We supply toys to a large European toy brand that reopens our price every year.
It wants a radio-controlled, programmable toy robot that looks like a tracked vehicle, with a gripper in front, a bucket behind, a ladder and two small figures.

1. Volume is 100,000 a year. Works cost must be at most 9 euros a robot, without cells, remote and carton, and must leave room for about 3% less each year.
2. It is for children of six and over, on hard indoor floors, and must pass EN 71-1 and EN IEC 62115. The cells may be reached only with a tool, and opening their compartment must leave no small part loose.
3. To fit our carton it may be at most 350 mm long, 140 mm wide and 165 mm high with the ladder leaning in place, and weigh at most 650 g with cells.
4. It runs on 6 V from ordinary alkaline cells that any shop sells, for two hours of mixed play.
5. It drives at 0.2 m/s or more and turns on the spot, also with 100 g in the bucket.
6. It grips blocks and cones of up to 50 g that stand 60 mm or taller, from card thickness to 60 mm wide. The gripper closes within 1.5 s and keeps its grip with its motor off.
7. The fingers may squeeze with 10 N at most. A blocked wheel or arm must neither strip anything nor overheat.
8. It obeys our existing 2.4 GHz remote and repeats a stored run of 40 moves. Its eyes light up and it plays sounds.
9. The figures must hold on to the ladder during a ride.

## Design

**What the brief asks of each drive**

The hardest drive case is a turn on the spot with 100 g in the bucket. The hardest gripper case is a blocked finger. I take the robot at 0.58 kg; estimates run from 540 to 580 g.

**Track looks without tracks**

1. *Closed pods hide wheels.* Real belts spread the load over about 100 mm and scrub in a turn: 0.6 × 6.7 N × 0.102 m / 4 = 0.10 N m, or 17 mN m at each drive wheel. Two driven wheels and two smooth idlers need 10 mN m, and far fewer pieces. The price decides for wheels.

2. *The front wheels drive.* They carry an estimated 71% of the weight, and 57% with a loaded bucket. Driven rear wheels of the empty robot would grip with 0.6 × 1.65 N, which turns it with 0.047 N m. Skidding the front pair needs 0.2 × 4.0 N × 0.102 m = 0.082 N m. The 32 mm TPE tyres are therefore in front, and 16 mm acetal idlers sit 102 mm behind.

**Cells and motors in one short body**

3. *Four AA cells.* Four C cells side by side are about 105 mm wide; with two 26.5 mm pods that makes 158 mm, over the limit, and they add about 170 g. AAA cells would last about an hour at 0.6 A.

4. *The cells lie under the motors.* A bay behind the motors would add its 57.5 mm to a robot that is already almost 320 mm long. The two drive motors lie crosswise above the cells: 2 × 25 mm fits the 63 mm body, and their shafts reach straight into the pods. Lengthwise, each would need a right-angle stage.

**Wheel torque from a cheap motor**

5. *Three 4:1 stages, 64:1.* All three motors are the same 130 type: 6 V, 12,500 rpm, 0.7 mN m rated.

| Axis | Needed | Available |
|---|---|---|
| Each front wheel | 0.2 × 2.87 N × 102/95 × 16 mm = 10 mN m | 0.7 × 64 × 0.9⁴ = 29 mN m rated, 151 stalled |
| Tongue | 11 to 16 N, where the clutch slips | about 66 N from the stalled motor at 25% efficiency |

   Two stages would give only 0.7 × 16 × 0.9³ = 8 mN m. A 1:1 transfer gear carries the drive forward to the axle. The 3 mm steel axle runs in the tub, and its gear's 5.4 mm hub runs in an acetal plate. The first and last meshes are nylon on acetal. The robot has five identical compound gears.

**A grip that reaches, closes and holds**

6. *Linked arms at 49 mm height* suit objects that stand 60 mm tall. The open fingers are 66 mm apart at their roots and 84 mm at their tips.

7. *The linkage toes in.* Its pivots are 12 mm apart at the root and 15.6 mm at the carrier. Over 13.8 mm of tongue travel the 40 mm links bring each fingertip in by 27 mm; about 10 degrees of toe-in adds 15 mm, and the tips meet. A true parallelogram would leave about 30 mm open. The last 1.2 mm of travel takes up play, for thin card.

8. *A worm, then a clutch.* Worm and gears give 293:1, so the rack moves at 18 mm/s and the 15 mm stroke takes 0.8 s unloaded. The worm's lead angle is 5.7 degrees, so it locks at any friction above 0.10. Without a clutch, the stalled motor could squeeze with 66 / 2 / 1.3 = 25 N at the finger roots. A dry, flat clutch under a 20 N spring slips at 20 N × 0.2 to 0.3 × (8.6 + 2) mm, or about 0.042 to 0.064 N m. That leaves up to about 6 N at the roots and 1.6 to 2.4 N at each shut tip. At a friction of 0.5, two tips hold 1.6 N; a 50 g object weighs 0.5 N.

9. *Soft fingers on hard cores.* TPE fingers are pushed over barbed ABS cores, which snap into the carriers. A cut corner on each plug keeps left and right apart.

**Head, bucket and riders**

10. The bucket stands on two plugs and a snap hook. Its plugs are hollow, so that the ladder can also stand upright in them. A 150 mm ladder would lean 169 mm high, so it is 128 mm long and reaches 148 mm. The figures' clips have 3.1 mm bores and pinch its 3.2 mm rungs.

11. The eye rings are blue polycarbonate, lit from behind. A 28 mm speaker sounds through the back of the head.

**Control without sensors**

12. Moves are timed. Encoders would make them truer, but add cost. The main board, drawn without its chips so far, is to carry receiver, controller (planned for 50 steps), voice chip and motor bridges. The bridges limit current to 1.5 A together, the controller cuts a stall after about a second, and each motor has a 0.3 A resettable fuse behind that.

13. Pairs of wire run from keyed plugs to cells and motors. One six-core lead rises through the hollow neck. No wire crosses a moving joint.

**Making**

- Shells, links, wheels and gearbox: injection-moulded ABS, mostly with 1.6 to 2.2 mm walls, drafted, with rounded inside corners. The robot has 52 different moulded pieces; what their moulds add to each robot at 100,000 a year is still to be costed.
- Arm bracket: moulded likewise, in tougher PC/ABS.
- Gears, worm, idlers and gear plates: moulded acetal or nylon. Fingers and tyres: moulded TPE.
- Axles, idler pins and clutch shaft: cold-headed steel, knurled where pressed.
- Cell contacts: stamped steel strip, nickel-plated. Springs: coiled wire.
- Boards: FR4, machine placed.
- One pod cover and one mark strip serve both sides; the marks lean forward on one side and backward on the other.
- Bought: motors, speaker, switches, connectors, gear pins, and 48 tapping screws of four kinds.

**Assembly and service**

1. Fit contacts, switch and drive motors to the chassis; screw on the motor clamp.
2. Load each pod with pins, gears, plate, wheel and idler. Close it, push it over its motor pinion, and fix it with three screws.
3. Build the clutch on its shaft, close the gearbox, and screw on the arm bracket with the linkage.
4. Screw the gripper unit into the chassis; fit the main board and its plugs.
5. Screw on the torso from below, and close the head round the neck.
6. Plug in fingers and bucket; fit cells and door.

The door's screw is captive. The bucket's hook is ramped both ways, so the bucket pulls off without tools. The fingers' catches are square and hold until they are lifted.

**Check against the brief**

| Need | Verdict |
|---|---|
| 1. Cost | Not costed: neither the 9 euros nor the 3% a year is shown until parts, moulds and assembly are priced. Closed pods, one motor type, shared gears and covers, and timed moves serve it |
| 2. Standards | To be tested. Tool access is met: a cross-recessed screw holds the door. A nylon washer keeps that screw in the door; its hold is to be tested too |
| 3. Size | Met: under 320 long, about 121 wide over the open fingers, 148 high |
| 3. Mass | Met by estimate: 540 to 580 g |
| 4. Supply; two hours | 6 V met; running time to be tested |
| 5. Speed | Met on fresh cells: 157 rpm at rated torque × π × 32 mm = 0.26 m/s. At that torque 0.2 m/s takes about 4.8 V at the motors, so part-used cells are to be tested |
| 5. Loaded turn | Met by calculation: 10 of 29 mN m; floor friction to be tested |
| 6. Grip | Width met by calculation: 66 mm opening, and the tips meet. Hold on cones, hold with the motor off (the greased worm must lock) and closing time under load to be tested |
| 7. Squeeze | Met by calculation: about 6 N at the finger roots, at a clutch friction of 0.3; the friction is to be tested |
| 7. Blocked drives | To be tested |
| 8. Remote, light, sound | To be tested; the controller is planned for 50 steps |
| 9. Figures | To be tested; estimated pinch 1.7 N or more |

Weak spots, of which I accept the first and the last; the others stay open:

- The arms do not lift, so a gripped object slides along the floor.
- The arm bracket probably yields at 13 N or somewhat more on a fingertip. A rough child can reach that, so before release its hood and ledges must be made stronger, or the fingers' catches must let go at a lower force; it is tested first. Cracked ABS can cut, so the bracket is of PC/ABS, which is tougher; under a child's pull in that test the arm may bend but must not break to a sharp edge.
- The clutch depends on dry faces; stray grease weakens the grip. A rim round them must keep it out.
- Timed moves drift as the cells run down. The buyer must be asked how far a repeated run may stray; the controller may have to time moves by the cells' voltage.
- The skids clear the floor by 1 mm, which rules out carpet.

design.py (build123d, millimetres) builds the pieces and their assembly, and ends with product, the parts list, where each made piece names the folder of its shop programs. Its other words: bodies: what moves as one, the first standing still; joins: how the copies of a body hold; joints: a tree, each at 0 in the pose drawn; stops: copies that meet at the end of a range; loops: pins that close a linkage; couples: gears, screws, belts and cables; rolls: how it runs on the floor; cables: drawn only; order: each copy with the way it comes from, and how far; show: about six seconds of the product at work; along: threaded on before the wire is fixed; carries: the load of its use; yearly: how many are made in a year; spec: the ratings, loads, sizes and flows of such a product; drives: what moves each axis; tools: tool points with their payload. Part 1 of 3:

FILE: design.py
"""Radio-controlled, programmable gripper robot: a toy on two track-shaped pods, with a bucket, a ladder and two figures.

x points forward, y to the robot's left, z up; the origin lies on the floor midway between the pods' ends.
The body shells are drawn about that origin, the pod pieces about the right pod's inner face, all others about their own axes.
"""
import functools
from math import acos, atan2, cos, degrees, dist, hypot, pi, radians, sin, sqrt, tan

from build123d import *


# ---- Mouldings in general
WALL, RIB = 1.6, 1.2
DRAFT, LEAST_DRAFT, SHUT_OFF = 1, 0.6, 4  # the last on edges along which one half of the mould shuts on the other
CORNER, ROOT = 0.8, 0.4  # radii inside: between walls, and at the roots of ribs and bosses
GRIP, KNURL_GRIP, GLUE_GAP = 0.06, 0.04, 0.06  # on the diameter: a gear on its shaft, a pin in ABS, a glued peg; all pressed shafts are knurled but drawn plain
PLAY, PIVOT_PLAY, JOURNAL_PLAY, PLUG_PLAY = 0.3, 0.2, 0.15, 0.16  # of a moulded guide, a pivot, a greased journal, and a plug that a catch holds
PILOT_PLAY = 0.08  # of a peg that locates one moulding on another
PIN_ROOM = 0.2  # a gear's pin stands fast in its case, and has this room in the plate or lid that backs it
BIG = dict(d=2.6, pilot=2.1, clear=2.9, boss=5.4, well=5.5)  # tapping screws of the body
SMALL = dict(d=2.2, pilot=1.7, clear=2.5, boss=4.8, well=4.8)  # tapping screws of pods, links and board

# ---- Chassis
BODY_Y = 31.5
CHASSIS_REAR, TUB_REAR, CHASSIS_FRONT, CHASSIS_WALL = -49.8, -25.5, 49.2, 1.8
DOOR_Z, SILL_Z, ROOF_Z, RIM_Z = 5.4, 10.5, 22, 40
DECK_Z = ROOF_Z + WALL
CELL_D, CELL_L, CELL_PITCH, CELL_Z = 14.3, 50.3, 14.7, 14.5  # IEC LR6 (AA)
CELL_YS = [(k - 1.5) * CELL_PITCH for k in range(4)]
CONTACT_T, CONTACT_W, CONTACT_H, CONTACT_BARB = 0.4, 11, 12.5, 0.2
END_FOOT, END_SILL, END_WINDOW = 10, 0.3, (10, 8.8)  # the two end contacts come down through the deck with their leads, onto a sill
PIP_D, PIP_H, RAIL_PROUD = 5.6, 0.7, 1.15  # the rails stand above the pips: a cell's nub reaches its contact, a reversed cell's flat end doesn't
CELL_SPRING = dict(wire=0.5, outer=5.4, active_coils=4, free_length=9, fitted_length=5)
BAY_REAR, BAY_Y = -32.9, 29.5
BAY_FRONT = BAY_REAR + 2 * (CONTACT_T + PIP_H) + CELL_L + CELL_SPRING["fitted_length"]
TAIL_X = -41  # the row of bucket sockets, door screw and rear pod lugs
LUG_XS, LUG_Y, LUG_T = (TAIL_X, 33), 24.5, 2.5
TOP_LUG, TOP_LUG_W = (2.4, 26.5), (5.4, 7)  # a third lug holds each pod's upper edge; its width at tip and root
RETAINER = (5.2, 0.5)  # a nylon washer on the door screw's thread keeps it captive
EAR_TOP, DOOR_SEAT, TAB_FLOOR, LEAD_FLOOR = 9.5, 7.8, 6.9, 15
SOCKET_Y, PLUG, PLUG_FOOT = 12.5, (10, 6.8), DECK_Z - 9
HOOK_X, HOOK_T, HOOK_W, HOOK_BARB, HOOK_FOOT, HOOK_ROOM = -44.8, 1.6, 8, 0.65, 19, 0.7  # the bucket's catch, ramped both ways: 8 N to push on, 20 N to pull off
PIER, REAR_POST = (43.8, 25), (-20.3, 0)
PIERS = [PIER, (PIER[0], -PIER[1])]
BODY_SEAT, CRADLE_Y = RIM_Z - 1.8, 20
SWITCH_X, SWITCH = 38, (12.7, 6.9, 8)

# ---- Motor 130 and the drive gears
MOTOR_D, MOTOR_FLATS, MOTOR_L, MOTOR_CAP, MOTOR_BOSS, MOTOR_SHAFT, MOTOR_SHAFT_L = 20.1, 15.1, 25, 5, 6.1, 2, 9
MOTOR_TAB, MOTOR_TAB_L = 6.6, 3
MOTOR_RPM, MOTOR_RATED, MOTOR_STALL = 12500, 0.0007, 0.0036
MODULE, SHIFT, PINION_Z, GEAR_Z = 0.5, 0.25, 10, 40
GEAR_W, PINION_W, LAYER, PIN_D = 2.5, 3.3, 3, 2
STAGE = MODULE * (PINION_Z + GEAR_Z) / 2
WHEEL_D, RIM_D, WHEEL_W, HUB_L, AXLE_D, AXLE_L, AXLE_FOOT = 32, 26.4, 5, 5.7, 3, 18, 1.1
TYRE_W, RIDGE_W, RIDGE_H, TYRE_STRETCH = 4.5, 1.5, 0.7, 0.7  # a ridge round the rim keeps the stretched tyre from walking off
LAST_STAGE = MODULE * (GEAR_Z - 2 * SHIFT)  # transfer gear to axle gear
IDLER_D, IDLER_W, IDLER_PIN_L, IDLER_FLOAT = 16, 4.3, 12, 0.3
PIN_HEAD, AXLE_JOURNAL = (4.8, 1.2), 5.4  # the head of a pin, and the axle's collar; the axle gear's hub
# The driven wheels are the front ones, and the idlers lie far back under the bucket: the tyres carry most of the weight, so that they can skid the idlers round in a turn.
AXLE, IDLER, DRIVE_MOTOR = (44, WHEEL_D / 2), (-58, IDLER_D / 2), (-10.7, 32.25)
DRIVE_PIN_L, DRIVE_PIN_Z, END_PLAY = 12, 1, 0.4
GEAR_RECESS, PINION_GAP = (5.2, 1), 2  # the boss of a gear's pin reaches into the gear; from the motor's face to its pinion
DRIVE_RATIO = (GEAR_Z / PINION_Z) ** 3
CLAMP_Z = DRIVE_MOTOR[1] + MOTOR_FLATS / 2

# ---- Pods: x forward, y up, z outward from the inner face
POD_HALF = [(61, 3, 6), (71.3, 16, 7), (65.5, 27.3, 30), (54.5, 42.5, 8)]  # corners of the side view, with their radii
POD_WALL, POD_SEAM, POD_FACE = 1.8, 19.5, 26.5
POD_BEVELS = [(POD_SEAM, 0, 0), (POD_SEAM + 1, 0.05, 0), (24.7, 3.8, 2.5), (POD_FACE, 9, 6.5)]  # z, drawn in all round, and further at the ends
POD_PANEL, PANEL_GROOVE = [(53.6, 12.6, 2.5), (45, 33.4, 2.5)], 0.7
POD_CREASE, CREASE_DEEP = [(37, 40.2, 0), (51.4, 39.8, 7), (57.4, 29.5, 0), (49.8, 37.4, 9)], 0.6  # a crescent at each upper corner of the cover
MARK_W, MARK_H, MARK_SKEW, MARK_PITCH, MARK_Y = 9, 8, 6.7, 17, 24.2
MARK_PEGS = [(s * 1.5 * MARK_PITCH, MARK_Y) for s in (-1, 1)]
NOSE_LOW, NOSE_HIGH, NOSE_MID, NOSE_W, NOSE_SUNK, NOSE_PROUD = 17.3, 36.3, 11, 14.6, 0.8, 0.5
NOSE_ARROW = [(28.2, NOSE_MID, 0.3), (33.8, NOSE_MID + 4.7, 0.3), (33.8, NOSE_MID - 4.7, 0.3)]
NOSE_PEGS, PEG_D = [(22, NOSE_MID + s * 4) for s in (-1, 1)], 2.4
SKID_X, SKID_OUT, SKID_D, SKID_CLEAR = 60, 17.1, 4.4, 1
COVER_SCREWS, COVER_SEAT, COVER_FOOT = [(-50.5, 36), (50.5, 36), (0, 9.5)], 2.1, 3.6
PLATE_SCREWS, PLATE_Z, PLATE_T = [(-6, 16), (13, 9), (42, 36.5)], 11.6, 1.5
PLATE_DOWELS, DOWEL_TIP = [(33, 34.5), (-11, 21)], 16.6  # they enter the gear plate before the pins do
GEARS_Z, WHEEL_Z = 2.5, 13.4
WHEEL_SLOTS = [(AXLE[0] - 13.2, AXLE[0] + 13.2, 8), (-75, IDLER[0] + 8.6, 12.5)]  # from, to, height
IDLER_SEAT = WHEEL_Z + IDLER_W + IDLER_FLOAT - IDLER_PIN_L  # the pin is pressed down to this floor

# ---- Gripper gearbox
GRIP_Z, CASE_FLOOR, LID_Z, CASE_WALL = 33, 25.4, 42.4, 1.4
WORM_D, WORM_L, WORM_WHEEL_Z, WORM_PINION_Z, CLUTCH_Z = 5, 10, 20, 12, 44
WORM_LEAD = pi * MODULE
WORM_WHEEL, CLUTCH = (39, -7.5), (22.7, 10.5)
WORM_Y = WORM_WHEEL[1] - (WORM_D + MODULE * WORM_WHEEL_Z) / 2
GRIP_MOTOR_X, WORM_X = 32.2, 34.3
WORM_WHEEL_LOW, MIDDLE_LOW = 27, 27.5
CASE = [(5.6, -26.8, 1.6), (40, -26.8, 2.5), (39.4, -20, 0.5), (47.2, -20, 1.6), (47.2, 20, 3), (35, 20, 2), (30, 25, 3), (5.6, 25, 3)]
CASE_SCREWS, CASE_LUG = [(43.8, 16.6), (9, 21.6), (36.3, -23.9), (2.7, WORM_Y)], (2.4, 19.5)  # the first shuts the gearbox; the others hold the arm bracket too
CASE_PEGS, LID_PEGS = [(7.6, -2.7), (38.5, 18)], [(9.5, 14.2), (24, -23.9)]
RACK_MODULE, RACK_PINION_Z, RACK_SHIFT = 0.8, 10, 0.35
CLUTCH_FOOT, CLUTCH_LOW, CLUTCH_SHAFT_L, CLUTCH_PRESS = 26.4, 30.5, 22, 7.4
DOG_T, DOG_D, DOG_RING, DOG_SQUARE, PINION_FLANGE, PINION_JOURNAL = 3, 19, 1.8, 5.2, 10.4, 4
# A flat friction clutch, left dry. Its spring gives 20 N, on the dog's ring (radius 8.6) and on the shaft's head (radius 2): at a friction of 0.2 to 0.3
# it slips at 0.043 to 0.065 N m in every position, and holds as much when the motor stops. That is 11 to 16 N on the rack, and 1.6 to 2.4 N at each shut fingertip.
CLUTCH_SPRING = dict(wire=0.9, outer=9, active_coils=4, free_length=16, fitted_length=8.5)
GRIP_RATIO = WORM_WHEEL_Z * GEAR_Z / WORM_PINION_Z * CLUTCH_Z / PINION_Z

# ---- Arms, given for the left one
ARM_Z, LEDGE_T = 49, 6
INNER_ROOT, OUTER_ROOT, INNER_ANGLE, CARRIER_SPAN = (56.6, 22), (59.1, 33.9), 24, 15.6
LINK_L, LINK_W, LINK_END, STUD_D, STUD_H, STUD_XS = 40, 8.4, 10, 7.4, 2.3, (0, 12, 28, 40)
LINK_GAP, UPPER_T, LOWER_T, PIVOT_D, LINK_SEAT = 3.2, 4.2, 2.8, 4.6, 5.4
LINK_LUG, LUG_SEAT, LUG_FACE, SPIGOT = (20, -5), 2.6, -0.3, 0.8
ROD_L, ROD_W, ROD_T, ROD_CRANK, ROD_Y, ROD_PIN = 24, 6, 3, 3.3, 4.6, 3.4
TONGUE_W, TONGUE_REAR, TONGUE_FRONT, TONGUE_LOW, TONGUE_TOP, TONGUE_PLATE = 19, 18.5, 71, 48.8, 51.3, (43, 45.4)
STROKE, TIPS_MEET, STOP_PIN, STOP_D = 15, 13.8, (38, -2), 4  # the stroke beyond the tips' meeting takes up the pivots' play
BRACKET_TOP, APRON_Y = 53.2, 26
HOOD_REAR, HOOD_Y, HOOD_WALL, HOOD_ROOF, PINION_BAY = 14, 21.2, 1.8, 2.2, 13.8  # the box that carries the ledges
LEDGE = [(48, 12.4, 0), (50.6, 15.6, 3), (66.3, 16.2, 1), (67.2, 22.3, 1), (63.8, 39.6, 5), (54, 39.2, 4.5), (52.6, 27.6, 1.5), (48, 25, 0)]
CARRIER_X, CARRIER_Y, CARRIER_H = (6.4, 14), (-3.5, 18.5), 16
CORE_PLATE, CORE_PLUG, SPIKE_L, FINGER_STRETCH = 2, 5.5, 45, 0.3
CORE_KEY = 3  # one corner of plug and socket is cut off, so that a finger fits its own arm only
FINGER_ROLL, FINGER_SHIFT = 42, (0.5, 1)
FINGER = [(2, -14.1, 14.1, 9.7), (10, -13.6, 15.2, 9.9), (21, -11.6, 14.6, 9.1), (33, -9.6, 14.6, 8.2), (45, -7.6, 14.8, 7.3), (57, -5.4, 15.4, 6.2), (68.5, -3.4, 15.8, 4.8)]  # x, inner edge, outer edge, half thickness
FINGER_TIP, TIP_SLANT, FINGER_GROOVES = 2.4, 12, (19, 29, 39, 49)
FINGER_BORE = [(0, -8.5, 8.5, 4.4), (61, 1.6, 8, 1.3)]
SPIKE_BARBS, SPIKE_BARB, SPIKE_BARB_W = (12, 22, 32), 0.4, 5
CLIP_L, CLIP_CATCH, CLIP_BARB, CLIP_BARB_W = 7, 5.3, 0.45, 6  # the finger core's side clip

# ---- Torso, neck and main board
TORSO = [(RIM_Z, TUB_REAR, 51.5, 30.9, 5, 10), (50, -24.6, 50.3, 30.6, 6, 10), (58, -23, 47.6, 30, 7, 10), (64, -20.8, 43.6, 28, 7, 9.5), (68.3, -17.8, 38, 24.6, 6.5, 8.5), (70.5, -13.5, 32.5, 20, 5, 7)]  # z, rear, front, half width, rear and front corner
TORSO_TOP, TORSO_WALL, NOTCH_Z = TORSO[-1][0], 1.7, ARM_Z + LEDGE_T / 2 + 0.2
SIDE_PANEL = [(-8.6, RIM_Z - 1, 0), (30.9, RIM_Z - 1, 0), (29.5, 54.3, 7), (-2.4, 54.3, 4), (-7.8, 50, 4)]
SEAM_X = 16
NECK, NECK_FLANGE_Z, COLLAR_Z, NECK_HOLE = (26, 22), 76.2, 72.9, (10, 16)
RIM_TABS, RIM_TAB_DEEP = ((10, 38), (-18, 18)), 2.5  # x on the sides, y at the rear: they locate the torso in the chassis
NECK_SCREWS = [(SEAM_X + s * 9.3, 0) for s in (-1, 1)]
TORSO_GATE, GATE_POST = (SEAM_X - 8, 6), 2.2  # torso and visor are filled through a post, whose tip stands free
BOARD, BOARD_Z, BOARD_T = (-14, 36, -22, 22), 55.7, 1.2
BOARD_SCREWS, BOARD_RESTS = [(9, -18.5), (32, 18.5)], [(DRIVE_MOTOR[0], -19.5), (DRIVE_MOTOR[0], 19.5), (30, -19.5)]
MAIN_SOCKETS = {"cells": (23.6, 16.6, 2, 0), "left motor": (-8, 9, 2, 270), "right motor": (-8, -9, 2, 270), "grip motor": (0.5, -16.6, 2, 0), "head": (18.9, 0, 6, 270)}  # JST PH: x, y, ways, turn

# ---- Head
HEAD_SIDE = [(11, 128.6), (32, 127.6), (47.5, 122.3), (56.6, 106), (54.6, 89.5), (46, 78.8), (33, 74.3), (16, 73), (-4, 74.5), (-19.5, 80), (-30, 100), (-37, 115), (-29.5, 124.3), (-10, 127.4)]
HEAD_ROWS = [(0, 0), (12, 0.005), (23, 0.025), (32, 0.07), (39, 0.17), (43.5, 0.36), (47, 0.63), (49.3, 0.92), (50.4, 1.25)]  # y, share of the shoulder
HEAD_SHOULDER = (17, 10.5, 8.5, 14.5)  # rear, front, bottom, top
HEAD_Y, HEAD_WALL, HEAD_ROOT, LIP = 50, 2.2, 0.5, 1.5
SEAM_STEP = [(SEAM_X + 1, -30.3, 0), (SEAM_X + 1, 30.3, 0), (5, 16, 0), (5, -16, 0)]
FACE_X, VISOR_Y, VISOR_WALL = 43, 42, 2.4
EYE_Y, EYE_Z, EYE_D, PUPIL_D = 22.4, 99, 31.4, 22.4
EYES = [(side * EYE_Y, EYE_Z) for side in (-1, 1)]
EYE_DEPTH, EYE_BRIDGE, EYE_BRIDGE_SUNK, LAMP_WINDOW, LAMP_X = 2.6, 1.6, 1.3, 19, 40
EAR_Z, EAR_L, EAR_H, EAR_PROUD = 100.3, 34, 11.4, 3.4
BUTTON_X, BUTTON_L, BUTTON_W, BUTTON_FLANGE_Z, BUTTON_TOP = 20.3, 24, 10.4, 124.9, 131.4
STEM_L, STEM_W = 7, 5.4  # the button's stem is a cross of ribs, whose foot stays on the switch when the button rocks
HATCH_X, HATCH_Y, HATCH_Z, HATCH_SINK, LOUVRE_PITCH = -10.5, 28, 118, (2.2, 0, -1.2), 10
HEAD_SCREWS, HEAD_JOINT = [(y, z) for y in (-21.5, 21.5) for z in (86, 113)], 20
VISOR_SCREWS, VISOR_GATE = [(0, 90), (0, 113)], (0, EYE_Z)
SPEAKER_X, SPEAKER_Z, SPEAKER_D = -14.5, 99, 28
HEAD_BOARD, HEAD_BOARD_Z = (4, 41, -33, 33), EYE_Z + 2  # its lamps hang under it, at the middle of the eyes
LAMP_YS, TACT_H = [y + dy for y, _ in EYES for dy in (-4.5, 4.5)], 9.5
HEAD_SOCKETS = {"speaker": (8.5, 0, 2, 270), "head board": (31, 0, 6, 270)}

# ---- Bucket, ladder and figures
BUCKET_RIM, BUCKET_LEDGE, BUCKET_SIDE, BUCKET_END = (-132.5, -31.5, -41.7, 41.7), 48.5, 53.5, 57.5
BUCKET = [(27, -91, -55, 29, 6, 5), (33.5, -106, -46, 35, 22, 15), (41, -118.5, -39, 38.2, 27, 19), (BUCKET_LEDGE + 0.5, -128.5, -34.5, 39.4, 20, 13)]  # z, rear, front, half width, front corner cut in x and y
LADDER_L, RAIL, RUNG_D, RUNG_PITCH, RUNG_TOP = 128, (3.2, 6.4), 3.2, 20, 17
LADDER_FOOT, LADDER_LEAN, LADDER_TURN = (-73, -7), 21.4, 0.6
FIGURE_HEAD, FIGURE_CHEST = (45.5, 5.6, 6.8), (5.6, 20, 38.5, 3.8)  # height, radius, half height; half width, waist, shoulders, half depth
FIGURE_FEET, FIGURE_RAISED = (-3.4, 9.2), ((-15, 45.5), 6.6, 165)  # the feet's x; the raised hand's centre, diameter and way of opening
FIGURE_CLIPS = [(15.3, 21.5, 3.6, 2.6), *((x, 3.2, 4.4, 1.4) for x in FIGURE_FEET)]  # lowered hand and feet: x, y, width, corner
JAW_REAR, JAW_AXIS = -2.8, 1.8  # z of their backs, and of the rung in them
JAW_BORE, JAW_MOUTH = RUNG_D - 0.1, RUNG_D - 0.2  # hands and feet pinch a rung
JAW_SLIT, JAW_BACK = 2.4, 1  # a slit behind the bore leaves a thin back, on which the jaws spring
FIGURES = [(-48.5, -47.8, -10), (-28.3, -42.9, -16)]  # where they stand on the right pod, and how they are turned


# ======== Features ========
CUT = Mode.SUBTRACT
SIDE_VIEW = Plane.XZ  # sketch x, z; depth is -y
FRONT_VIEW = Plane.YZ  # sketch y, z; depth is x


def slope(angle):
    return tan(radians(angle))


def polar(origin, length, angle):
    return origin[0] + length * cos(radians(angle)), origin[1] + length * sin(radians(angle))


def bearing(a, b):
    return degrees(atan2(b[1] - a[1], b[0] - a[0]))


def apex(a, from_a, b, from_b):
    """The point at these distances from a and b, to the left of the way from a to b."""
    base = dist(a, b)
    return polar(a, from_a, bearing(a, b) + degrees(acos((from_a**2 + base**2 - from_b**2) / (2 * from_a * base))))


def rect(x0, x1, y0, y1, r=0):
    return [(x0, y0, r), (x1, y0, r), (x1, y1, r), (x0, y1, r)]


def centred(x, y, length, width, r=0):
    return rect(x - length / 2, x + length / 2, y - width / 2, y + width / 2, r)


def slot(a, b, width):
    """A round-ended slot whose ends are centred on a and b."""
    way, corner = bearing(a, b), width / sqrt(2)
    return [(*polar(end, corner, way + turn), width / 2) for end, turn in ((a, 135), (a, 225), (b, -45), (b, 45))]


def flipped(corners, side):
    return [(x, side * y, r) for x, y, r in corners]


def outline(corners, inset=0, least=0.2):
    """The sketch of a polygon (x, y, corner radius), drawn in by inset."""
    points = [Vector(x, y) for x, y, _ in corners]
    hand = sum(a.cross(b).Z for a, b in zip(points, points[1:] + points[:1]))
    bends = []
    for k, here in enumerate(points):
        back, on = (points[k - 1] - here).normalized(), (points[(k + 1) % len(points)] - here).normalized()
        half, inward = acos(back.dot(on)) / 2, (back + on).normalized()
        moved = inset if on.cross(back).Z * hand > 0 else -inset
        tip, r = here + inward * (moved / sin(half)), corners[k][2] and max(corners[k][2] - moved, least)
        bends.append((tip + back * (r / tan(half)), tip + inward * (r / sin(half) - r), tip + on * (r / tan(half)), r))
    edges = []
    for (start, middle, end, r), following in zip(bends, bends[1:] + bends[:1]):
        if r:
            edges.append(Edge.make_three_point_arc(start, middle, end))
        if (following[0] - end).length > 1e-5:
            edges.append(Edge.make_line(end, following[0]))
    return Face(Wire(edges))


def pad(corners, z0, z1, draft=DRAFT, inset=0, on=Plane.XY, mode=Mode.ADD):
    """Extrudes an outline from z0 to z1. It narrows on its way by the draft; a negative draft widens it."""
    start = on.offset(z0) * outline(corners, inset)
    if not draft:
        return extrude(start, z1 - z0, dir=on.z_dir, mode=mode)
    return loft([start, on.offset(z1) * outline(corners, inset + abs(z1 - z0) * slope(draft))], ruled=True, mode=mode)


def pocket(corners, z0, z1, draft=DRAFT, inset=0, on=Plane.XY):
    pad(corners, z0, z1, draft, inset, on, CUT)


def turned(steps, at=((0, 0),), on=Plane.XY, mode=Mode.ADD):
    """Revolves a profile of (diameter, z), once at each place."""
    section = Face(Wire.make_polygon([(0, 0, steps[0][1]), *((d / 2, 0, z) for d, z in steps), (0, 0, steps[-1][1])]))
    solid = Solid.revolve(section, 360, Axis.Z)
    add([on.location * Pos(x, y) * solid for x, y in at], mode=mode)


def boss(at, d, z0, z1, draft=LEAST_DRAFT, on=Plane.XY, mode=Mode.ADD, root=0):
    """Bosses that are d across at their free end z1, and thicker at z0, where a root radius may join them to the floor."""
    foot, under = d + 2 * abs(z1 - z0) * slope(draft), z0 - (0.1 if z1 > z0 else -0.1)
    if not root:
        return turned([(foot, z0), (d, z1)], at, on, mode)
    section = outline([(0, under, 0), (foot / 2 + 1.5 * root, under, 0), (foot / 2 + 1.5 * root, z0, 0), (foot / 2, z0, root), (d / 2, z1, 0), (0, z1, 0)])
    add([on.location * Pos(x, y) * Solid.revolve(SIDE_VIEW * section, 360, Axis.Z) for x, y in at], mode=mode)


def hole(at, d, z0, z1, on=Plane.XY):
    turned([(d, z0), (d, z1)], at, on, CUT)


def seat(at, d, mouth, floor, on=Plane.XY):
    """Blind holes for pins and screws, with a lead-in."""
    lead = 0.3 if floor > mouth else -0.3
    turned([(d + 0.6, mouth), (d, mouth + lead), (d, floor)], at, on, CUT)


def bore(at, d, mouth, floor, on=Plane.XY):
    """Drafted holes with a lead-in, d across at their floor."""
    lead, wide = 0.3 if floor > mouth else -0.3, d + 2 * abs(floor - mouth) * slope(LEAST_DRAFT)
    turned([(wide + 0.6, mouth), (wide, mouth + lead), (d, floor)], at, on, CUT)


def pilot(at, screw, mouth, floor, on=Plane.XY):
    """Drafted holes for tapping screws; they have the pilot's size 4 mm in."""
    bore(at, screw["pilot"] - 2 * (abs(floor - mouth) - 4) * slope(LEAST_DRAFT), mouth, floor, on)


def peg(at, d, root, tip, on=Plane.XY, point=0.3):
    lead = point if tip > root else -point
    turned([(d, root), (d, tip - lead), (d - 2 * point, tip)], at, on)


def well(at, screw, mouth, bearing_z, through, on=Plane.XY):
    """A drafted counterbore for a screw's head, and its clearance hole."""
    boss(at, screw["well"], mouth, bearing_z, on=on, mode=CUT)
    hole(at, screw["clear"], bearing_z, through, on)


def edges_at(part, level, axis=Axis.Z):
    return part.edges().filter_by(lambda edge: all(abs((edge @ t).dot(axis.direction) - level) < 0.01 for t in (0, 0.3, 1)))


def roots(part, level, axis=Axis.Z):
    """The sharp inside corners in which walls, ribs and bosses meet the floor at this level."""
    floors = part.faces().filter_by(axis).filter_by_position(axis, level - 0.01, level + 0.01)
    rims = {edge: floor.normal_at() for floor in floors for edge in floor.edges()}
    rises = lambda wall, edge: (wall.center() - edge @ 0).dot(rims[edge]) > 0 and abs(wall.normal_at(edge @ 0.5).dot(rims[edge])) < 0.8
    return ShapeList(edge for wall in part.faces() for edge in wall.edges() if edge in rims and rises(wall, edge))


def room(corners, floor, mouth, draft=LEAST_DRAFT, inset=0, r=CORNER):
    """A pocket that widens from its floor, which is rounded into its walls."""
    with BuildPart() as core:
        pad(corners, floor, mouth, -draft, inset)
        fillet(edges_at(core, floor), r)
    add(core.part, mode=CUT)


def rooted(corners, z0, z1, draft=LEAST_DRAFT, inset=0, r=ROOT):
    """A rib or wall whose root at z0 is rounded into the floor."""
    with BuildPart() as standing:
        pad(corners, z0, z1, draft, inset)
        pad(corners, z0, z0 - (0.1 if z1 > z0 else -0.1), 0, inset - 1.5 * r)
        fillet(roots(standing, z0), r)
    return standing.part


def teeth(module, count, shift=0, addendum=1, thinning=0.06):
    """The sketch of an involute spur gear, 20 degrees, with a tooth on +x."""
    pitch, pressure = module * count / 2, radians(20)
    base, tip, root = pitch * cos(pressure), pitch + module * (addendum + shift), pitch - module * (1.25 - shift)
    involute = lambda a: tan(a) - a
    half = lambda r: degrees((pi / 2 + 2 * shift * tan(pressure)) / count - thinning / pitch / 2 + involute(pressure) - involute(acos(base / max(r, base))))
    start, edges = max(root, base), []
    radii = (start, (start + tip) / 2, tip)
    for k in range(count):
        spot = lambda r, side, turn=360 * k / count: Vector(*polar((0, 0), r, turn + side * half(r)))
        edges += [Edge.make_three_point_arc(*(spot(r, side) for r in radii)) for side in (-1, 1)]
        edges += [Edge.make_line(spot(root, side), spot(start, side)) for side in (-1, 1) if root < base]
        edges += [Edge.make_line(spot(tip, -1), spot(tip, 1)), Edge.make_line(spot(root, 1), spot(root, -1, 360 * (k + 1) / count))]
    return Face(Wire(edges))


def gear(sketch, z0, z1):
    extrude(Pos(0, 0, z0) * sketch, z1 - z0, dir=(0, 0, 1))


def meshed(centre, count, turn, mate, mate_count):
    """The angle at which a gear at mate meshes with one that is turned by turn."""
    way = bearing(centre, mate)
    return way + 180 + 180 / mate_count - (turn - way) * count / mate_count


def motor_section(x, z, play=0):
    """The 130 motor's can seen along its shaft, flats above and below."""
    return Pos(x, z) * (Face(Wire.make_circle(MOTOR_D / 2 + play)) & outline(centred(0, 0, 2 * MOTOR_D, MOTOR_FLATS)))


# Places that follow from the sizes
TRANSFER = apex(AXLE, LAST_STAGE, DRIVE_MOTOR, 3 * STAGE)
FIRST, SECOND = [polar(DRIVE_MOTOR, k * STAGE, bearing(DRIVE_MOTOR, TRANSFER)) for k in (1, 2)]
MIDDLE_GEAR = apex(CLUTCH, MODULE * (CLUTCH_Z + PINION_Z) / 2, WORM_WHEEL, MODULE * (GEAR_Z + WORM_PINION_Z) / 2)
INNER_TIP = polar(INNER_ROOT, LINK_L, INNER_ANGLE)
OUTER_TIP = apex(OUTER_ROOT, LINK_L, INNER_TIP, CARRIER_SPAN)
ROD_EYE = polar(INNER_ROOT, hypot(*LINK_LUG), INNER_ANGLE + bearing((0, 0), LINK_LUG))
ROD_ROOT = (ROD_EYE[0] - sqrt(ROD_L**2 - (ROD_EYE[1] - ROD_Y) ** 2), ROD_Y)
ROD_PINS = [ROD_ROOT, (ROD_ROOT[0], -ROD_Y)]
CORE_AT = (INNER_TIP[0] + CARRIER_X[1], INNER_TIP[1] + sum(CARRIER_Y) / 2)


# ======== Chassis, cells and motor clamp ========
def chassis_plan(rear):
    return [(rear, -BODY_Y, 4), (CHASSIS_FRONT, -BODY_Y, 9), (CHASSIS_FRONT, BODY_Y, 9), (rear, BODY_Y, 4)]


BRIDGE_W = CELL_PITCH + CONTACT_W
BRIDGES, END_YS = [(BAY_REAR, 1, -CELL_PITCH), (BAY_REAR, 1, CELL_PITCH), (BAY_FRONT, -1, 0)], (CELL_YS[0], CELL_YS[3])
TAB_X, TAB_L, TAB_W, RAIL_FOOT = BAY_FRONT + 1.45, 1.7, 3.4, 9  # the door's tabs lie on ledges from TAB_X on
TAB_WINDOWS = [rect(TAB_X - 0.2, TAB_X + TAB_L + 0.6, y - TAB_W / 2 - 0.2, y + TAB_W / 2 + 0.2) for y in (-CELL_PITCH, CELL_PITCH)]
LEAD_WINDOWS = [centred(BAY_FRONT + 1.1, y, 2.2, 5) for y in END_YS]


def end_slot(y):
    """An end contact's slot, with the window through which its pip and spring come down. Under the deck it narrows to the sill."""
    (length, width), face = END_WINDOW, BAY_FRONT - CONTACT_T
    half = [(BAY_FRONT, CONTACT_W / 2, 0), (face, CONTACT_W / 2, 0), (face, width / 2, 0), (face - length, width / 2, 1)]
    sill = face - END_SILL
    with BuildPart() as core:
        pad([(x, y + dy, r) for x, dy, r in half + flipped(half, -1)[::-1]], END_FOOT, DECK_Z, -LEAST_DRAFT)
        pocket([(0, END_FOOT, 0), (sill, END_FOOT, 0), (sill - (ROOF_Z - END_FOOT) * slope(SHUT_OFF - 0.5), ROOF_Z, 0), (0, ROOF_Z, 0)], -BAY_Y, BAY_Y, 0, on=SIDE_VIEW)
    return core.part


def make_chassis():
    floor, motor_x, (lug_x, lug_y), rib_top = SILL_Z + WALL, DRIVE_MOTOR[0], TOP_LUG, GRIP_Z - WALL - 0.2
    rear, front, side_y, r = TUB_REAR + CHASSIS_WALL, CHASSIS_FRONT - CHASSIS_WALL, BODY_Y - CHASSIS_WALL, CORNER + 0.2
    post, pier_x, pier_y = 4.3, PIER[0] - 4.1, PIER[1] - 4.3
    deck = [(REAR_POST[0] + post, post, 4), (rear, post, r), (rear, side_y, 2.2), (pier_x - 3, side_y, 2.2)]  # left halves of the two rooms, round the rear post and a pier
    nose = [(BAY_FRONT + CHASSIS_WALL, side_y, 2.2), (pier_x, side_y, r), (pier_x, pier_y, 2), (front, pier_y, r)]
    with BuildPart() as chassis:
        pad(chassis_plan(CHASSIS_REAR), DECK_Z, DOOR_Z, LEAST_DRAFT)
        room(rect(BAY_FRONT + 1.9, 60, -40, 40), SILL_Z, 0, DRAFT)
        pocket(rect(-60, BAY_REAR - 1.9, -40, 40), SILL_Z, 0, -DRAFT)
        pad(chassis_plan(TUB_REAR), DECK_Z, RIM_Z, LEAST_DRAFT)
        with BuildPart():  # the rear wall is rounded into the tail
            add(rooted(chassis_plan(TUB_REAR), DECK_Z, RIM_Z, r=CORNER))
            pad(rect(CHASSIS_REAR, TUB_REAR + 4, 1 - BODY_Y, BODY_Y - 1), ROOF_Z, RIM_Z, 0, mode=Mode.INTERSECT)
        room(deck + flipped(deck, -1)[::-1], DECK_Z, RIM_Z)
        room(nose + flipped(nose, -1)[::-1], floor, RIM_Z, inset=(DECK_Z - floor) * slope(LEAST_DRAFT))
        # battery bay, with rails for the contacts and ribs between the cells
        with BuildPart(mode=CUT) as bay:  # the contacts seat in the corners at its ends
            pad(rect(BAY_REAR, BAY_FRONT, -BAY_Y, BAY_Y), ROOF_Z, 0, -LEAST_DRAFT)
            fillet(edges_at(bay, ROOF_Z).filter_by(Axis.X), CORNER)
        pocket(rect(BAY_REAR - 3, BAY_REAR + 1, -BAY_Y - 0.15, BAY_Y + 0.15), DOOR_Z + WALL, 0, 0)
        for x, way, spans in ((BAY_REAR, 1, [(-3.2, 3.2)]), (BAY_FRONT, -1, [(-17.9, -11.5), (11.5, 17.9)])):
            for y0, y1 in spans + [(-BAY_Y - 1, -26.2), (26.2, BAY_Y + 1)]:
                pad(rect(x - way, x + way * (CONTACT_T + RAIL_PROUD), y0, y1), ROOF_Z, RAIL_FOOT, LEAST_DRAFT)
        for x, way, y in BRIDGES:
            pocket(rect(x, x + way * CONTACT_T, y - BRIDGE_W / 2, y + BRIDGE_W / 2), ROOF_Z, 0, -LEAST_DRAFT)
        for y in END_YS:
            pad(rect(BAY_FRONT - CONTACT_T - END_SILL, BAY_FRONT + 1, y - CONTACT_W / 2, y + CONTACT_W / 2), ROOF_Z, RAIL_FOOT, LEAST_DRAFT)
            add(end_slot(y), mode=CUT)
        for y in (-CELL_PITCH, 0, CELL_PITCH):
            add(rooted(rect(-15, 17, y - 0.55, y + 0.55), ROOF_Z, ROOF_Z - 3))
        for y in (-CELL_PITCH, CELL_PITCH):
            pad(rect(BAY_FRONT + 1, TAB_X + TAB_L + 1.8, y - TAB_W, y + TAB_W), SILL_Z, DOOR_Z)
            pocket(rect(BAY_FRONT - 0.5, TAB_X, y - TAB_W / 2 - 0.2, y + TAB_W / 2 + 0.2), RAIL_FOOT, 0, -LEAST_DRAFT)
        for tab, lead in zip(TAB_WINDOWS, LEAD_WINDOWS):  # windows for the door's tabs and for the leads
            pocket(tab, TAB_FLOOR, DECK_Z, -LEAST_DRAFT)
            pocket(lead, LEAD_FLOOR, DECK_Z, -LEAST_DRAFT)
        # tail: sockets for the bucket, bosses for the door and the pods
        tail = (CHASSIS_REAR + CHASSIS_WALL, BAY_REAR - CHASSIS_WALL)
        room(rect(*tail, -SOCKET_Y - 10, SOCKET_Y + 10, 2), PLUG_FOOT, 0, inset=(PLUG_FOOT - ROOF_Z) * slope(LEAST_DRAFT))
        for y0, y1 in ((-BAY_Y, -SOCKET_Y - 5), (5 - SOCKET_Y, SOCKET_Y - 5), (SOCKET_Y + 5, BAY_Y)):
            room(rect(*tail, y0, y1, 2), ROOF_Z, 0)
        for side in (-1, 1):
            pocket(centred(TAIL_X, side * SOCKET_Y, *PLUG, 1.5), DECK_Z, PLUG_FOOT, LEAST_DRAFT)
        pocket(rect(HOOK_X - HOOK_T - HOOK_BARB - HOOK_ROOM, HOOK_X + 0.1, -HOOK_W / 2 - 0.4, HOOK_W / 2 + 0.4), ROOF_Z - CORNER, DECK_Z, LEAST_DRAFT)
        for at, end, top in (([(TAIL_X, 0)], EAR_TOP, ROOF_Z), ([(TAIL_X, -LUG_Y), (TAIL_X, LUG_Y)], SILL_Z, ROOF_Z)):
            boss(at, BIG["boss"], top, end, root=ROOT)
            pilot(at, BIG, end, top)
        front_lugs = [(LUG_XS[1], -LUG_Y), (LUG_XS[1], LUG_Y)]
        boss(front_lugs, BIG["boss"], floor, 20, root=ROOT)
        pilot(front_lugs, BIG, SILL_Z, 18.5)
        # power switch
        switch = centred(SWITCH_X, 0, SWITCH[1] + 0.2, SWITCH[0] + 0.2)
        add(rooted(switch, floor, floor + 6, DRAFT, inset=-1.4))
        pocket(switch, floor, floor + 6, -LEAST_DRAFT)
        pocket(centred(SWITCH_X, 0, 4, 9, 0.5), SILL_Z, floor, 0)
        # the torso's screws, in the piers and the rear post
        well(PIERS, BIG, SILL_Z, BODY_SEAT, RIM_Z)
        well([REAR_POST], BIG, ROOF_Z, BODY_SEAT, RIM_Z)
        # cradles of the drive motors
        for side in (-1, 1):
            add(rooted(rect(TUB_REAR + 1, lug_x + 2.3, side * CRADLE_Y - RIB / 2, side * CRADLE_Y + RIB / 2), DECK_Z, rib_top))
            add(rooted(centred(motor_x, side * (BODY_Y - MOTOR_L - 0.7), 8, RIB), DECK_Z, DRIVE_MOTOR[1] - 3.6))
            extrude(SIDE_VIEW.offset(-side * 10) * motor_section(*DRIVE_MOTOR, 0.1), 25, dir=(0, side, 0), mode=CUT)
            pocket(centred(motor_x, side * 22.5, MOTOR_D + 0.2, 25), DRIVE_MOTOR[1], RIM_Z, -DRAFT)
        # bosses for the pods' upper lugs, tied to the wall and to the cradles
        for side in (-1, 1):
            boss([(lug_x, side * lug_y)], SMALL["boss"], DECK_Z, RIM_Z - LUG_T)
            pad(rect(lug_x - WALL / 2, lug_x + WALL / 2, side * lug_y, side * (BODY_Y - 1)), RIM_Z - LUG_T, DECK_Z, -LEAST_DRAFT)
            pad(rect(lug_x - WALL / 2, lug_x + WALL / 2, side * CRADLE_Y, side * lug_y), rib_top, DECK_Z, -LEAST_DRAFT)
            pocket(centred(lug_x, side * BODY_Y, TOP_LUG_W[1] + 0.4, 5), RIM_Z - LUG_T, RIM_Z)
            pilot([(lug_x, side * lug_y)], SMALL, RIM_Z - LUG_T, DECK_Z + 2)
        for at, top in (((motor_x, 0), CLAMP_Z), (CASE_LUG, GRIP_Z - WALL)):
            boss([at], BIG["boss"], DECK_Z, top, root=ROOT)
            pilot([at], BIG, top, DECK_Z)
    return chassis.part


def make_door():
    top = DOOR_Z + WALL
    with BuildPart() as door:
        pad(rect(BAY_REAR - 1.9, BAY_FRONT - 0.1, -BAY_Y + 0.1, BAY_Y - 0.1, 0.5), DOOR_Z, top, 0)
        pad(slot((BAY_REAR, 0), (TAIL_X, 0), 10), DOOR_Z, top, 0)
        boss([(TAIL_X, 0)], 8.2, top, EAR_TOP)
        boss([(TAIL_X, 0)], BIG["well"], DOOR_Z, DOOR_SEAT, mode=CUT)
        hole([(TAIL_X, 0)], BIG["clear"], DOOR_SEAT, EAR_TOP)
        hole([(TAIL_X, 0)], RETAINER[0] + 0.4, EAR_TOP - RETAINER[1], EAR_TOP)
        for side in (-1, 1):
            heel, toe = TAB_X - 0.2, TAB_X + TAB_L
            tab = [(BAY_FRONT - 3.5, DOOR_Z, 0), (heel, DOOR_Z, 0), (heel, top, 0), (toe, top, 0), (toe, top + 1.2, 0), (BAY_FRONT - 2.5, top + 1.6, 0), (BAY_FRONT - 3.5, top, 0)]
            pad(tab, side * CELL_PITCH - TAB_W / 2, side * CELL_PITCH + TAB_W / 2, 0, on=SIDE_VIEW)
        for k in range(4):  # grip lines
            pocket(slot((-24 + 3 * k, -9), (-24 + 3 * k, 9), 1.2), DOOR_Z, DOOR_Z + 0.4, 0)
    return door.part


def contact_outline(width):
    """A flat contact with its leading edge on y = 0; a barb on each edge bites into the rails."""
    edge = ((0, 0.8, 0.3), (1, 0, 0.3), (6, 0, 0.3), (6.8, -CONTACT_BARB, 0.1), (7.1, 0.2, 0.1), (7.8, 0, 0.3), (CONTACT_H, 0, 0.3))
    side = [(round(width / 2 + GRIP / 3 + down * slope(LEAST_DRAFT) - back, 2), -down, r) for down, back, r in edge]
    return side + [(-x, y, r) for x, y, r in side[::-1]]


CONTACT_HOLE, CONTACT_HOLE_Z = 1.6, 20.3  # for the lead


def on_contact(width, z):
    """Where a height in the robot lies on a contact: a bridge goes in from below, an end contact from above."""
    return z - ROOF_Z if width == BRIDGE_W else END_FOOT - z


def contact_pips(width):
    """One for each cell: it meets the plus nub, or carries the spring."""
    return [(x, on_contact(width, CELL_Z)) for x in ((-CELL_PITCH / 2, CELL_PITCH / 2) if width > CELL_PITCH else (0,))]


def contact(width):
    with BuildPart() as plate:
        pad(contact_outline(width), 0, CONTACT_T, 0)
        for z, mode in ((CONTACT_T, Mode.ADD), (0, CUT)):
            turned([(PIP_D + 2 * PIP_H, z), (PIP_D, z + PIP_H)], contact_pips(width), mode=mode)
        hole([(0, on_contact(width, CONTACT_HOLE_Z))], CONTACT_HOLE, 0, CONTACT_T)
    return plate.part


def make_bridge_contact():
    return contact(BRIDGE_W)


def make_end_contact():
    return contact(CONTACT_W)


def coil(spring):  # a coil spring at its fitted length, drawn as the tube that it fills
    with BuildPart() as tube:
        turned([(spring["outer"], 0), (spring["outer"], spring["fitted_length"])])
        hole([(0, 0)], spring["outer"] - 2 * spring["wire"], 0, spring["fitted_length"])
    return tube.part


def make_contact_spring():
    return coil(CELL_SPRING)


def make_motor_clamp():
    x, top = DRIVE_MOTOR[0], CLAMP_Z + WALL
    with BuildPart() as clamp:
        for side in (-1, 1):
            pad(centred(x, side * 23, 20, WALL), CLAMP_Z, CLAMP_Z - 3, 0)
        extrude(SIDE_VIEW * motor_section(*DRIVE_MOTOR, 0.1), 30, both=True, mode=CUT)
        half = [(x + 4, -16, 2), (x + 10, -21, 1), (x + 10, -25, 1), (x - 10, -25, 1), (x - 10, -21, 1), (x - 4, -16, 2)]
        pad(half + flipped(half, -1)[::-1], CLAMP_Z, top, 0)
        for side in (-1, 1):
            pad(rect(x - RIB / 2, x + RIB / 2, side * 4.5, side * 19), top, top + 3, 0)
        boss(BOARD_RESTS[:2], 2.6, top, BOARD_Z)
        hole([(x, 0)], BIG["clear"], CLAMP_Z, top)
    return clamp.part


# ======== Gripper gearbox ========
GRIP_PIN_L, GRIP_PIN_Z = 16, 24.8
WORM_WHEEL_TOP = GRIP_Z + 1.5
WORM_BORE = GRIP_MOTOR_X + MOTOR_SHAFT_L - WORM_X  # the shaft's end stops the press
CLUTCH_FACE = CLUTCH_LOW + GEAR_W
CLUTCH_BORE = CLUTCH_FOOT + CLUTCH_SHAFT_L - CLUTCH_FACE  # likewise, and so sets the spring's length


def gearbox_plan():
    """The room inside: round the motor's two walls, and past the columns of screws and pegs."""
    r, rear, right, front, left = 0.9, CASE[0][0] + CASE_WALL, CASE[0][1] + CASE_WALL, CASE[4][0] - CASE_WALL, CASE[-1][1] - CASE_WALL
    face, flank, worm_side, nose_side = GRIP_MOTOR_X + 0.1, WORM_Y + MOTOR_D / 2 + 0.15, CASE[3][1] + CASE_WALL, CASE[4][1] - CASE_WALL
    (front_x, front_y), (rear_x, rear_y) = CASE_SCREWS[:2]
    (rear_peg_x, rear_peg_y), (front_peg_x, front_peg_y) = CASE_PEGS
    column, post = BIG["boss"] / 2, 2
    return [
        (rear, right, r), (face, right, r), (face, WORM_Y + 4.3, 0.3), (face + CASE_WALL, WORM_Y + 4.3, 0.3), (face + CASE_WALL, worm_side, r), (front, worm_side, r),
        (front, front_y - column, r), (front_x - column, front_y - column, 1.1), (front_x - column, front_peg_y - post, r), (front_peg_x - post, front_peg_y - post, 1.6),
        (front_peg_x - post, nose_side, r), (CASE[5][0] - 0.6, nose_side, 2), (CASE[6][0] - 0.6, left, 1.6),
        (rear_x + column, left, r), (rear_x + column, rear_y - column, 2.6), (rear, rear_y - column, r),
        (rear, rear_peg_y + post, r), (rear_peg_x + post, rear_peg_y + post, 1.6), (rear_peg_x + post, flank + 1.1, r), (25, flank + 1.1, 0.3), (25, flank, 0.3), (rear, flank, r)]


def gearbox_half(outside, inside, draft):
    """A tray from the motor's axis to its floor, with the motor's seat and the screw columns."""
    pad(CASE, GRIP_Z, outside, draft)
    x, y = CASE_SCREWS[-1]  # the column behind the motor
    pad([(x - 2.7, y - 2.7, 2.6), (CASE[0][0] + 0.7, y - 2.7, 0), (CASE[0][0] + 0.7, y + 2.7, 0), (x - 2.7, y + 2.7, 2.6)], GRIP_Z, outside, draft)
    room(gearbox_plan(), inside, GRIP_Z, inset=abs(GRIP_Z - inside) * slope(LEAST_DRAFT), r=CASE_WALL / 2)
    hole([(WORM_Y, GRIP_Z)], MOTOR_BOSS + 0.1, CASE[0][0] - 0.2, GRIP_MOTOR_X + 2, FRONT_VIEW)
    for side in (-1, 1):  # the motor's terminals
        pocket(centred(6, WORM_Y + side * MOTOR_TAB, 4, 2.6), GRIP_Z, GRIP_Z + (2 if inside > GRIP_Z else -2))


def make_gripper_case():
    with BuildPart() as case:
        gearbox_half(DECK_Z, CASE_FLOOR, LEAST_DRAFT)
        for at, d, top in ((WORM_WHEEL, 4.8, WORM_WHEEL_LOW - 0.2), (MIDDLE_GEAR, 4, MIDDLE_LOW + GEAR_RECESS[1] - 0.2)):
            boss([at], d, CASE_FLOOR, top, root=ROOT)
            bore([at], PIN_D, top, GRIP_PIN_Z)
        peg(CASE_PEGS, PIN_D - PILOT_PLAY, GRIP_Z, GRIP_Z + 3, point=0.4)
        boss([CLUTCH], 7.6, CASE_FLOOR, MIDDLE_LOW - 0.5, root=ROOT)
        seat([CLUTCH], PIN_HEAD[0] + 0.2, MIDDLE_LOW - 0.5, CLUTCH_FOOT - PIN_HEAD[1] - 0.05)
        pilot(CASE_SCREWS, BIG, GRIP_Z, DECK_Z + 1.2)
        lug_x, lug_y = CASE_LUG
        pad([(lug_x - 2.8, lug_y - 3, 2.5), (6.4, lug_y - 3, 0), (6.4, lug_y + 3, 0), (lug_x - 2.8, lug_y + 3, 2.5)], GRIP_Z, GRIP_Z - WALL, 0)
        hole([CASE_LUG], BIG["clear"], GRIP_Z, GRIP_Z - WALL)
    return case.part


def pier_ear(x, y):
    return [(x - 4.6, y * 0.78, 0), (x + 3, y * 0.78, 0), (x + 3, y * 1.12, 2.9), (x - 4.6, y * 1.12, 2.9)]

def make_gripper_lid():
    ceiling = GRIP_Z + MOTOR_FLATS / 2 + 0.05
    with BuildPart() as lid:
        gearbox_half(LID_Z, ceiling, -LEAST_DRAFT)
        for at, low in ((WORM_WHEEL, WORM_WHEEL_TOP + 0.3), (MIDDLE_GEAR, MIDDLE_LOW + GEAR_W + PINION_W + 0.3)):
            boss([at], 4.6, ceiling, low, root=ROOT)
            bore([at], PIN_D + PIN_ROOM, low, GRIP_PIN_Z + GRIP_PIN_L + 0.3)
        hole([CLUTCH], PINION_FLANGE + 1.2, ceiling, LID_Z)
        for x, y in PIERS:  # ears that the torso's screws clamp on the piers
            pad(pier_ear(x, y), RIM_Z, LID_Z, 0)
        boss(CASE_SCREWS[:1], BIG["boss"] - 0.4, LID_Z, LID_Z + WALL)
        peg(LID_PEGS, PEG_D - PILOT_PLAY, LID_Z, LID_Z + 2.8, point=0.5)
        bore(CASE_SCREWS, BIG["clear"] - 0.1, GRIP_Z, LID_Z + WALL)
        seat(CASE_PEGS[1:], PIN_D, GRIP_Z, ceiling)  # the front peg locates the lid; the rear one clocks it, in a slot
        peg_slot = slot(*(polar(CASE_PEGS[0], way * 0.2, bearing(*CASE_PEGS)) for way in (-1, 1)), PIN_D)
        pocket(peg_slot, GRIP_Z + 0.3, GRIP_Z + 3.5, 0)
        pocket(peg_slot, GRIP_Z + 0.3, GRIP_Z, -45)
        hole(PIERS, BIG["clear"], RIM_Z, LID_Z)
    return lid.part


def make_worm():
    """Single start, right-handed; its groove passes +x at z = 0."""
    root, tip = WORM_D / 2 - 1.2 * MODULE, WORM_D / 2 + MODULE
    half = lambda r: WORM_LEAD / 4 + 0.07 + (r - WORM_D / 2) * slope(20)
    groove = Face(Wire.make_polygon([(r, 0, side * half(r)) for r, side in ((root, -1), (tip + 0.1, -1), (tip + 0.1, 1), (root, 1))]))
    turn = Solid.sweep(groove, Wire([Edge.make_helix(WORM_LEAD, WORM_LEAD, WORM_D / 2)]), is_frenet=True)
    with BuildPart() as worm:
        with Locations(Rot(0, 0, 100)):
            Cylinder(tip, WORM_L, align=(Align.CENTER, Align.CENTER, Align.MIN))
        for k in range(-1, round(WORM_L / WORM_LEAD) + 1):
            add(Pos(0, 0, k * WORM_LEAD) * turn, mode=CUT, clean=False)
        seat([(0, 0)], MOTOR_SHAFT - GRIP, 0, WORM_BORE)
    return worm.part


def make_worm_wheel():
    top = WORM_WHEEL_TOP - WORM_WHEEL_LOW
    with BuildPart() as wheel:
        gear(teeth(MODULE, WORM_PINION_Z, SHIFT, addendum=0.95), 0, top - 3)
        gear(teeth(MODULE, WORM_WHEEL_Z), top - 3, top)
        seat([(0, 0)], PIN_D + 0.15, 0, top)
    return wheel.part


def make_clutch_gear():
    """z = 0 is its clutch face."""
    foot = CLUTCH_FOOT - CLUTCH_FACE
    with BuildPart() as clutch:
        gear(teeth(MODULE, CLUTCH_Z, -SHIFT), -GEAR_W, 0)
        boss([(0, 0)], 5.1, -GEAR_W, foot + 0.7)
        boss([(0, 0)], PIN_HEAD[0], foot + 0.7, foot)
        seat([(0, 0)], AXLE_D + 0.1, 0, foot)
    return clutch.part


def make_clutch_dog():
    """The clutch's pressure plate: only a ring at its rim bears on the gear."""
    relief, square = DOG_D - 2 * DOG_RING, centred(0, 0, DOG_SQUARE, DOG_SQUARE, 0.8)
    with BuildPart() as dog:
        turned([(DOG_D, 0), (DOG_D + 0.05, DOG_T / 2), (DOG_D, DOG_T)])
        turned([(relief, 0), (relief - 1.2, 0.6)], mode=CUT)
        pocket(square, 0, DOG_T, 0, inset=-PIVOT_PLAY / 2)
    return dog.part


def make_clutch_spring():
    return coil(CLUTCH_SPRING)


def make_rack_pinion():
    """z = 0 is the clutch face: a square shank for the dog, a flange for the spring, the teeth, and a journal."""
    flange, top, end = DOG_T + CLUTCH_SPRING["fitted_length"], TONGUE_TOP - CLUTCH_FACE, BRACKET_TOP - CLUTCH_FACE
    with BuildPart() as pinion:
        pad(centred(0, 0, DOG_SQUARE, DOG_SQUARE, 0.8), 0.5, flange, -LEAST_DRAFT)
        turned([(PINION_FLANGE, flange), (PINION_FLANGE, flange + 1.5)])
        gear(teeth(RACK_MODULE, RACK_PINION_Z, RACK_SHIFT, addendum=0.85, thinning=0.08), flange + 1.5, top)
        peg([(0, 0)], PINION_JOURNAL, top, end)
        bore([(0, 0)], AXLE_D + 0.04, 0.5, CLUTCH_BORE - CLUTCH_PRESS)
        hole([(0, 0)], AXLE_D - GRIP, CLUTCH_BORE - CLUTCH_PRESS, CLUTCH_BORE)
        boss([(0, 0)], 1.8, end, CLUTCH_BORE + 1.3, mode=CUT)
    return pinion.part


def make_clutch_shaft():
    return headed_pin(CLUTCH_SHAFT_L)


def post_d(z):
    """The diameter of a link's drafted pivot at z from the arms' middle plane."""
    return PIVOT_D + 2 * (z + LINK_GAP + SPIGOT - 0.25) * slope(LEAST_DRAFT)


def pivot_holes(at, middle):
    """Holes through a ledge or a carrier."""
    half = LEDGE_T / 2
    turned([(post_d(z) + PIVOT_PLAY + lead, middle + z) for z, lead in ((-half, 0), (half - 0.3, 0), (half, 0.6))], at, mode=CUT)


def make_arm_bracket():
    """Covers and guides the tongue. A ribbed hood carries the arms' two ledges back to five screws, and yields at 13 N or somewhat more on a fingertip."""
    flange, side_y, low, high = LID_Z + WALL, TONGUE_W / 2 + PLAY / 2, ARM_Z - LEDGE_T / 2, ARM_Z + LEDGE_T / 2
    rear, front, inner_y, bay_rear, bay_front = TONGUE_REAR - STROKE - 0.5, 47.5, HOOD_Y - HOOD_WALL, CLUTCH[0] - PINION_BAY / 2, CLUTCH[0] + PINION_BAY / 2
    channel = [(rear, -side_y, 0), (front, -side_y, 0), (front, side_y, 0), (bay_front, side_y, 1), (bay_front, inner_y, 1), (bay_rear, inner_y, 1), (bay_rear, side_y, 1), (rear, side_y, 0)]
    plan = [(0, -side_y - 1, 1), (0, -18, 2.6), (5.6, -18, 1), (5.6, -26.5, 2), (44, -26.5, 0), (front, -APRON_Y, 0), (front, APRON_Y, 0), (44, 24.8, 0), (5.6, 24.8, 2), (5.6, -side_y - 1, 0)]
    hood = [(HOOD_REAR, side_y + 0.5, 0), (HOOD_REAR, HOOD_Y, 1), (front - 2.8, HOOD_Y, 3), (front + 1, APRON_Y - 0.3, 0), (front + 1, side_y + 0.5, 0)]
    foot = [(rear - 1.7, side_y + 1.7, 0), (HOOD_REAR, side_y + 1.7, 0), *hood[1:-1]]
    with BuildPart() as bracket:
        pad(rect(-10, 60, -40, 40), LID_Z, flange, 0)
        pad(foot + flipped(foot, -1)[::-1], LID_Z, low, LEAST_DRAFT)  # hood and channel, rounded into the flange
        fillet(roots(bracket, flange), CORNER)
        pad(plan, LID_Z, low, 0, mode=Mode.INTERSECT)
        hole(CASE_SCREWS[2:3], 5.3, flange, flange + CORNER)  # flat seats for a screw's head and for the torso's bosses
        hole(PIERS, 6, flange, flange + CORNER)
        for x, y in PIERS:
            pad(pier_ear(x, y), LID_Z, flange, 0)
        pad(channel, LID_Z, BRACKET_TOP, LEAST_DRAFT, inset=-1.7)
        pocket(rect(front, 60, -30, 30), LID_Z, BRACKET_TOP, 0)
        for side in (-1, 1):
            apron = [(front - 0.1, RIM_Z + 0.2, 0), (49, RIM_Z + 0.2, 0), (49.2, high, 0), (front + 0.05, high, 0)]
            pad(apron, side * side_y, side * APRON_Y, 0, on=SIDE_VIEW)
            pad(flipped(hood, side), LID_Z, high, LEAST_DRAFT)
            pad(rect(47, 48, side * side_y, side * (side_y + 1.5)), LID_Z, high, 0)
            pad(flipped(LEDGE, side), high, low)
            for a, b, width in (((62.9, 20.4), (61.8, 27.3), 3.8), ((56.3, 27.8), (56.8, 28.2), 3.4)):
                pocket(flipped(slot(a, b, width), side), low, high - WALL)
            boss([(51.2, side * 20.4)], 2.4, low, high - WALL, mode=CUT)
            pivot_holes([(x, side * y) for x, y in (INNER_ROOT, OUTER_ROOT)], ARM_Z)
            pad(rect(BOARD_SCREWS[0][0] - 1.5, HOOD_REAR + 1, side * 17.1, side * 18.9), flange, high - 1, LEAST_DRAFT)  # a rib back to the rear screws
        with BuildPart(mode=CUT) as guide:  # its roof is rounded into the walls, and runs out flat at the mouth
            pad(channel, TONGUE_TOP + PLAY, LID_Z, -LEAST_DRAFT)
            fillet(edges_at(guide, TONGUE_TOP + PLAY).sort_by(Axis.X)[:-1], 0.5)
        for side, x0, x1 in ((1, bay_front + 1.7, front - 0.8), (-1, bay_front + 1.7, front - 0.8), (-1, bay_rear, bay_front)):
            room(rect(x0, x1, side * (side_y + 1.7), side * inner_y, 1.5), high - HOOD_ROOF, LID_Z)
        for side in (-1, 1):  # a rib in line with each ledge's inner edge
            pad(rect(bay_front + 1, front, side * (LEDGE[1][1] - 1.8), side * LEDGE[1][1]), high - 1, low + 0.6, LEAST_DRAFT)
        pocket(slot(STOP_PIN, (STOP_PIN[0] - STROKE, STOP_PIN[1]), STOP_D + 0.1), TONGUE_TOP, BRACKET_TOP, 0)
        seat([CLUTCH], PINION_JOURNAL + PIVOT_PLAY, TONGUE_TOP + 0.3, BRACKET_TOP)
        boss(BOARD_SCREWS, SMALL["boss"], LID_Z, BOARD_Z)
        pilot(BOARD_SCREWS, SMALL, BOARD_Z, flange)
        boss(BOARD_RESTS[2:], 2.6, high, BOARD_Z)
        hole(CASE_SCREWS[1:] + PIERS, BIG["clear"], LID_Z, flange)
        seat(LID_PEGS, PEG_D, LID_Z, flange)
    return bracket.part


# ======== Pods and wheel drives ========
def pod_profile(shorter=0):
    return [(x - shorter, y, r) for x, y, r in POD_HALF] + [(shorter - x, y, r) for x, y, r in POD_HALF[::-1]]


def pod_loft(rows, mode=Mode.ADD):
    loft([Pos(0, 0, z) * outline(pod_profile(shorter), inset, least=1.5) for z, inset, shorter in rows], ruled=True, mode=mode)


POD_BELOW = Plane((0, 0, 0), x_dir=(1, 0, 0), z_dir=(0, 1, 0))  # sketch x, -z; depth is y
AXLE_COLLAR = GEARS_Z + 2 * LAYER - PIN_HEAD[1]


def nose_band(play, outer):
    """The stretch of the pod's nose that its plate covers."""
    with BuildPart() as band:
        pad(pod_profile(), 0, POD_SEAM, 0, inset=-outer)
        pocket(pod_profile(), 0, POD_SEAM, 0, inset=NOSE_SUNK)
        pad(rect(NOSE_LOW, NOSE_HIGH, NOSE_MID - NOSE_W / 2, NOSE_MID + NOSE_W / 2), 40, 80, 0, inset=-play, on=FRONT_VIEW, mode=Mode.INTERSECT)
    return band.part
